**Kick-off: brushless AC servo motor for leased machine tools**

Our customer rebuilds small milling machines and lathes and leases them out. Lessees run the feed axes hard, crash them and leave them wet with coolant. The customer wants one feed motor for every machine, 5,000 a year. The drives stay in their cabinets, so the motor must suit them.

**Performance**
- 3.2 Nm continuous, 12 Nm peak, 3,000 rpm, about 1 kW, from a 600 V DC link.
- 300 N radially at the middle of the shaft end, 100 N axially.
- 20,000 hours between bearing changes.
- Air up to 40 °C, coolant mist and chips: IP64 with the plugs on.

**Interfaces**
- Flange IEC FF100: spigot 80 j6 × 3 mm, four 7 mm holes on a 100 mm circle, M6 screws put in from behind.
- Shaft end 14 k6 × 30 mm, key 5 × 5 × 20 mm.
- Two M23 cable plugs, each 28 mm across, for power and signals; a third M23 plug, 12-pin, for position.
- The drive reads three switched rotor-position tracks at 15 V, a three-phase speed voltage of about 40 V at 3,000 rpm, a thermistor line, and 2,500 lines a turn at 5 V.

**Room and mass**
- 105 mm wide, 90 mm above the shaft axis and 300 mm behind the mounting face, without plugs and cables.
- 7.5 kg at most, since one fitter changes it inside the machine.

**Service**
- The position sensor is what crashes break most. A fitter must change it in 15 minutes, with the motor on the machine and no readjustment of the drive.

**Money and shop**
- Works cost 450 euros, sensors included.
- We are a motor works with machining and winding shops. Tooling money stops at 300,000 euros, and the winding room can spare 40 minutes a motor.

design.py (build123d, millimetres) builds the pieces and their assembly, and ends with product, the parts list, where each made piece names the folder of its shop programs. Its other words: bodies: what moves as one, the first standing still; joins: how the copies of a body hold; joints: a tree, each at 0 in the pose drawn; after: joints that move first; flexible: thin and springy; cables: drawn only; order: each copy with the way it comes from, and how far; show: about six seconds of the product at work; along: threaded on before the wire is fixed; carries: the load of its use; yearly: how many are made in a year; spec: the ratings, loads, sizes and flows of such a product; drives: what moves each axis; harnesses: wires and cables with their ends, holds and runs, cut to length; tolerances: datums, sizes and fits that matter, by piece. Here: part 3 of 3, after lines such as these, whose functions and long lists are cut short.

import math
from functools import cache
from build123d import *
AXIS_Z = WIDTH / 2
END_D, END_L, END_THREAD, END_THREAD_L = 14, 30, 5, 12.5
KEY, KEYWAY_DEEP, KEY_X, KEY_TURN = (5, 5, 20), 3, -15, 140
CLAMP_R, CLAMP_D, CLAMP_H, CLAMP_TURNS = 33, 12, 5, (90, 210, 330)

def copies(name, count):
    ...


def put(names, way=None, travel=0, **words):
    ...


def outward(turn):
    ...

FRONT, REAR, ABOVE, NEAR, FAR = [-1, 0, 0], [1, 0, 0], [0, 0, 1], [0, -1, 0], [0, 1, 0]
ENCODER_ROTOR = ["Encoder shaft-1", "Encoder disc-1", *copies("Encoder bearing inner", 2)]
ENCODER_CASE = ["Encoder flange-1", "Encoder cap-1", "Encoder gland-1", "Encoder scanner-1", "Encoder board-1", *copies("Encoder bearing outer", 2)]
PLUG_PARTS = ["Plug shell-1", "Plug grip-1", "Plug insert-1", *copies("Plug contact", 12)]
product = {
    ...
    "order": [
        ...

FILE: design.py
        put(["Power connector-1", "Power barrel-1"], ABOVE, 20), put(["Signal connector-1", "Signal barrel-1"], ABOVE, 40), put(copies("Foot screw", 8), ABOVE, 45),
        put(["Power insert-1", *copies("Power contact", 4)], REAR, 30), put("Power insert ring-1", REAR, 15),
        put(["Signal insert-1", *copies("Signal contact", 12)], REAR, 30), put("Signal insert ring-1", REAR, 15),
        put("Earth lock washer-1", REAR, 25), put("Earth screw-1", REAR, 25), put("Lead clip-1", REAR, 15), put("Board screw-1", REAR, 15),
        # Timing: tabs, pins and key bring the Hall edges within 3 degrees. Direct current from U to V holds the rotor,
        # the carrier is turned under its washers until HALL_S switches, and its three screws are locked.
        put("Coupling-1", REAR, 15), put("Cover O-ring-1", REAR, 25), put("Rear cover-1", REAR, 30), put(copies("Cover screw", 4), REAR, 35),
        put("Encoder O-ring-1", REAR, 10), put([*ENCODER_CASE, *ENCODER_ROTOR], REAR, 20),
        *[put(name, outward(a), 15) for name, a in zip(copies("Encoder clamp", 3), CLAMP_TURNS)], put(copies("Clamp screw", 3), REAR, 50),
        put("Access washer-1", FAR, 12), put("Access plug-1", FAR, 12), put(PLUG_PARTS, ABOVE, 30),
        put("Shaft seal-1", FRONT, 45), put("Output key-1", outward(KEY_TURN), 10), put("Shaft sleeve-1", FRONT, 35),
        put("Rating plate-1", NEAR, 10), put(copies("Drive rivet", 2), NEAR, 10), put("Dot label-1", ABOVE, 10), put("Hot sign-1", FAR, 10),
    ],
    "show": [{"move": {"shaft": 90}, "seconds": 0.8}, {"move": {"shaft": 180}, "seconds": 0.8}, {"move": {"shaft": 1080}, "seconds": 2.4, "steady": True}, {"move": {"shaft": 0}, "seconds": 2}],
    "spec": {
        "grams": 6700,
        "volts": 600, "watts": 1000, "ip": 64,  # the drive's DC link, which it chops for the winding; sealed with both mating plugs on
        "mates": [["Front shield-1", "PCD 100"]],
        "loads": [{"joint": "shaft", "newton_metres": 12}, {"on": "Shaft-1", "newtons": 300, "way": [0, 0, -1], "at": [KEY_X, 0, AXIS_Z]},
                  {"on": "Shaft-1", "newtons": 100, "way": REAR, "at": [-END_L, 0, AXIS_Z]}],
    },
}
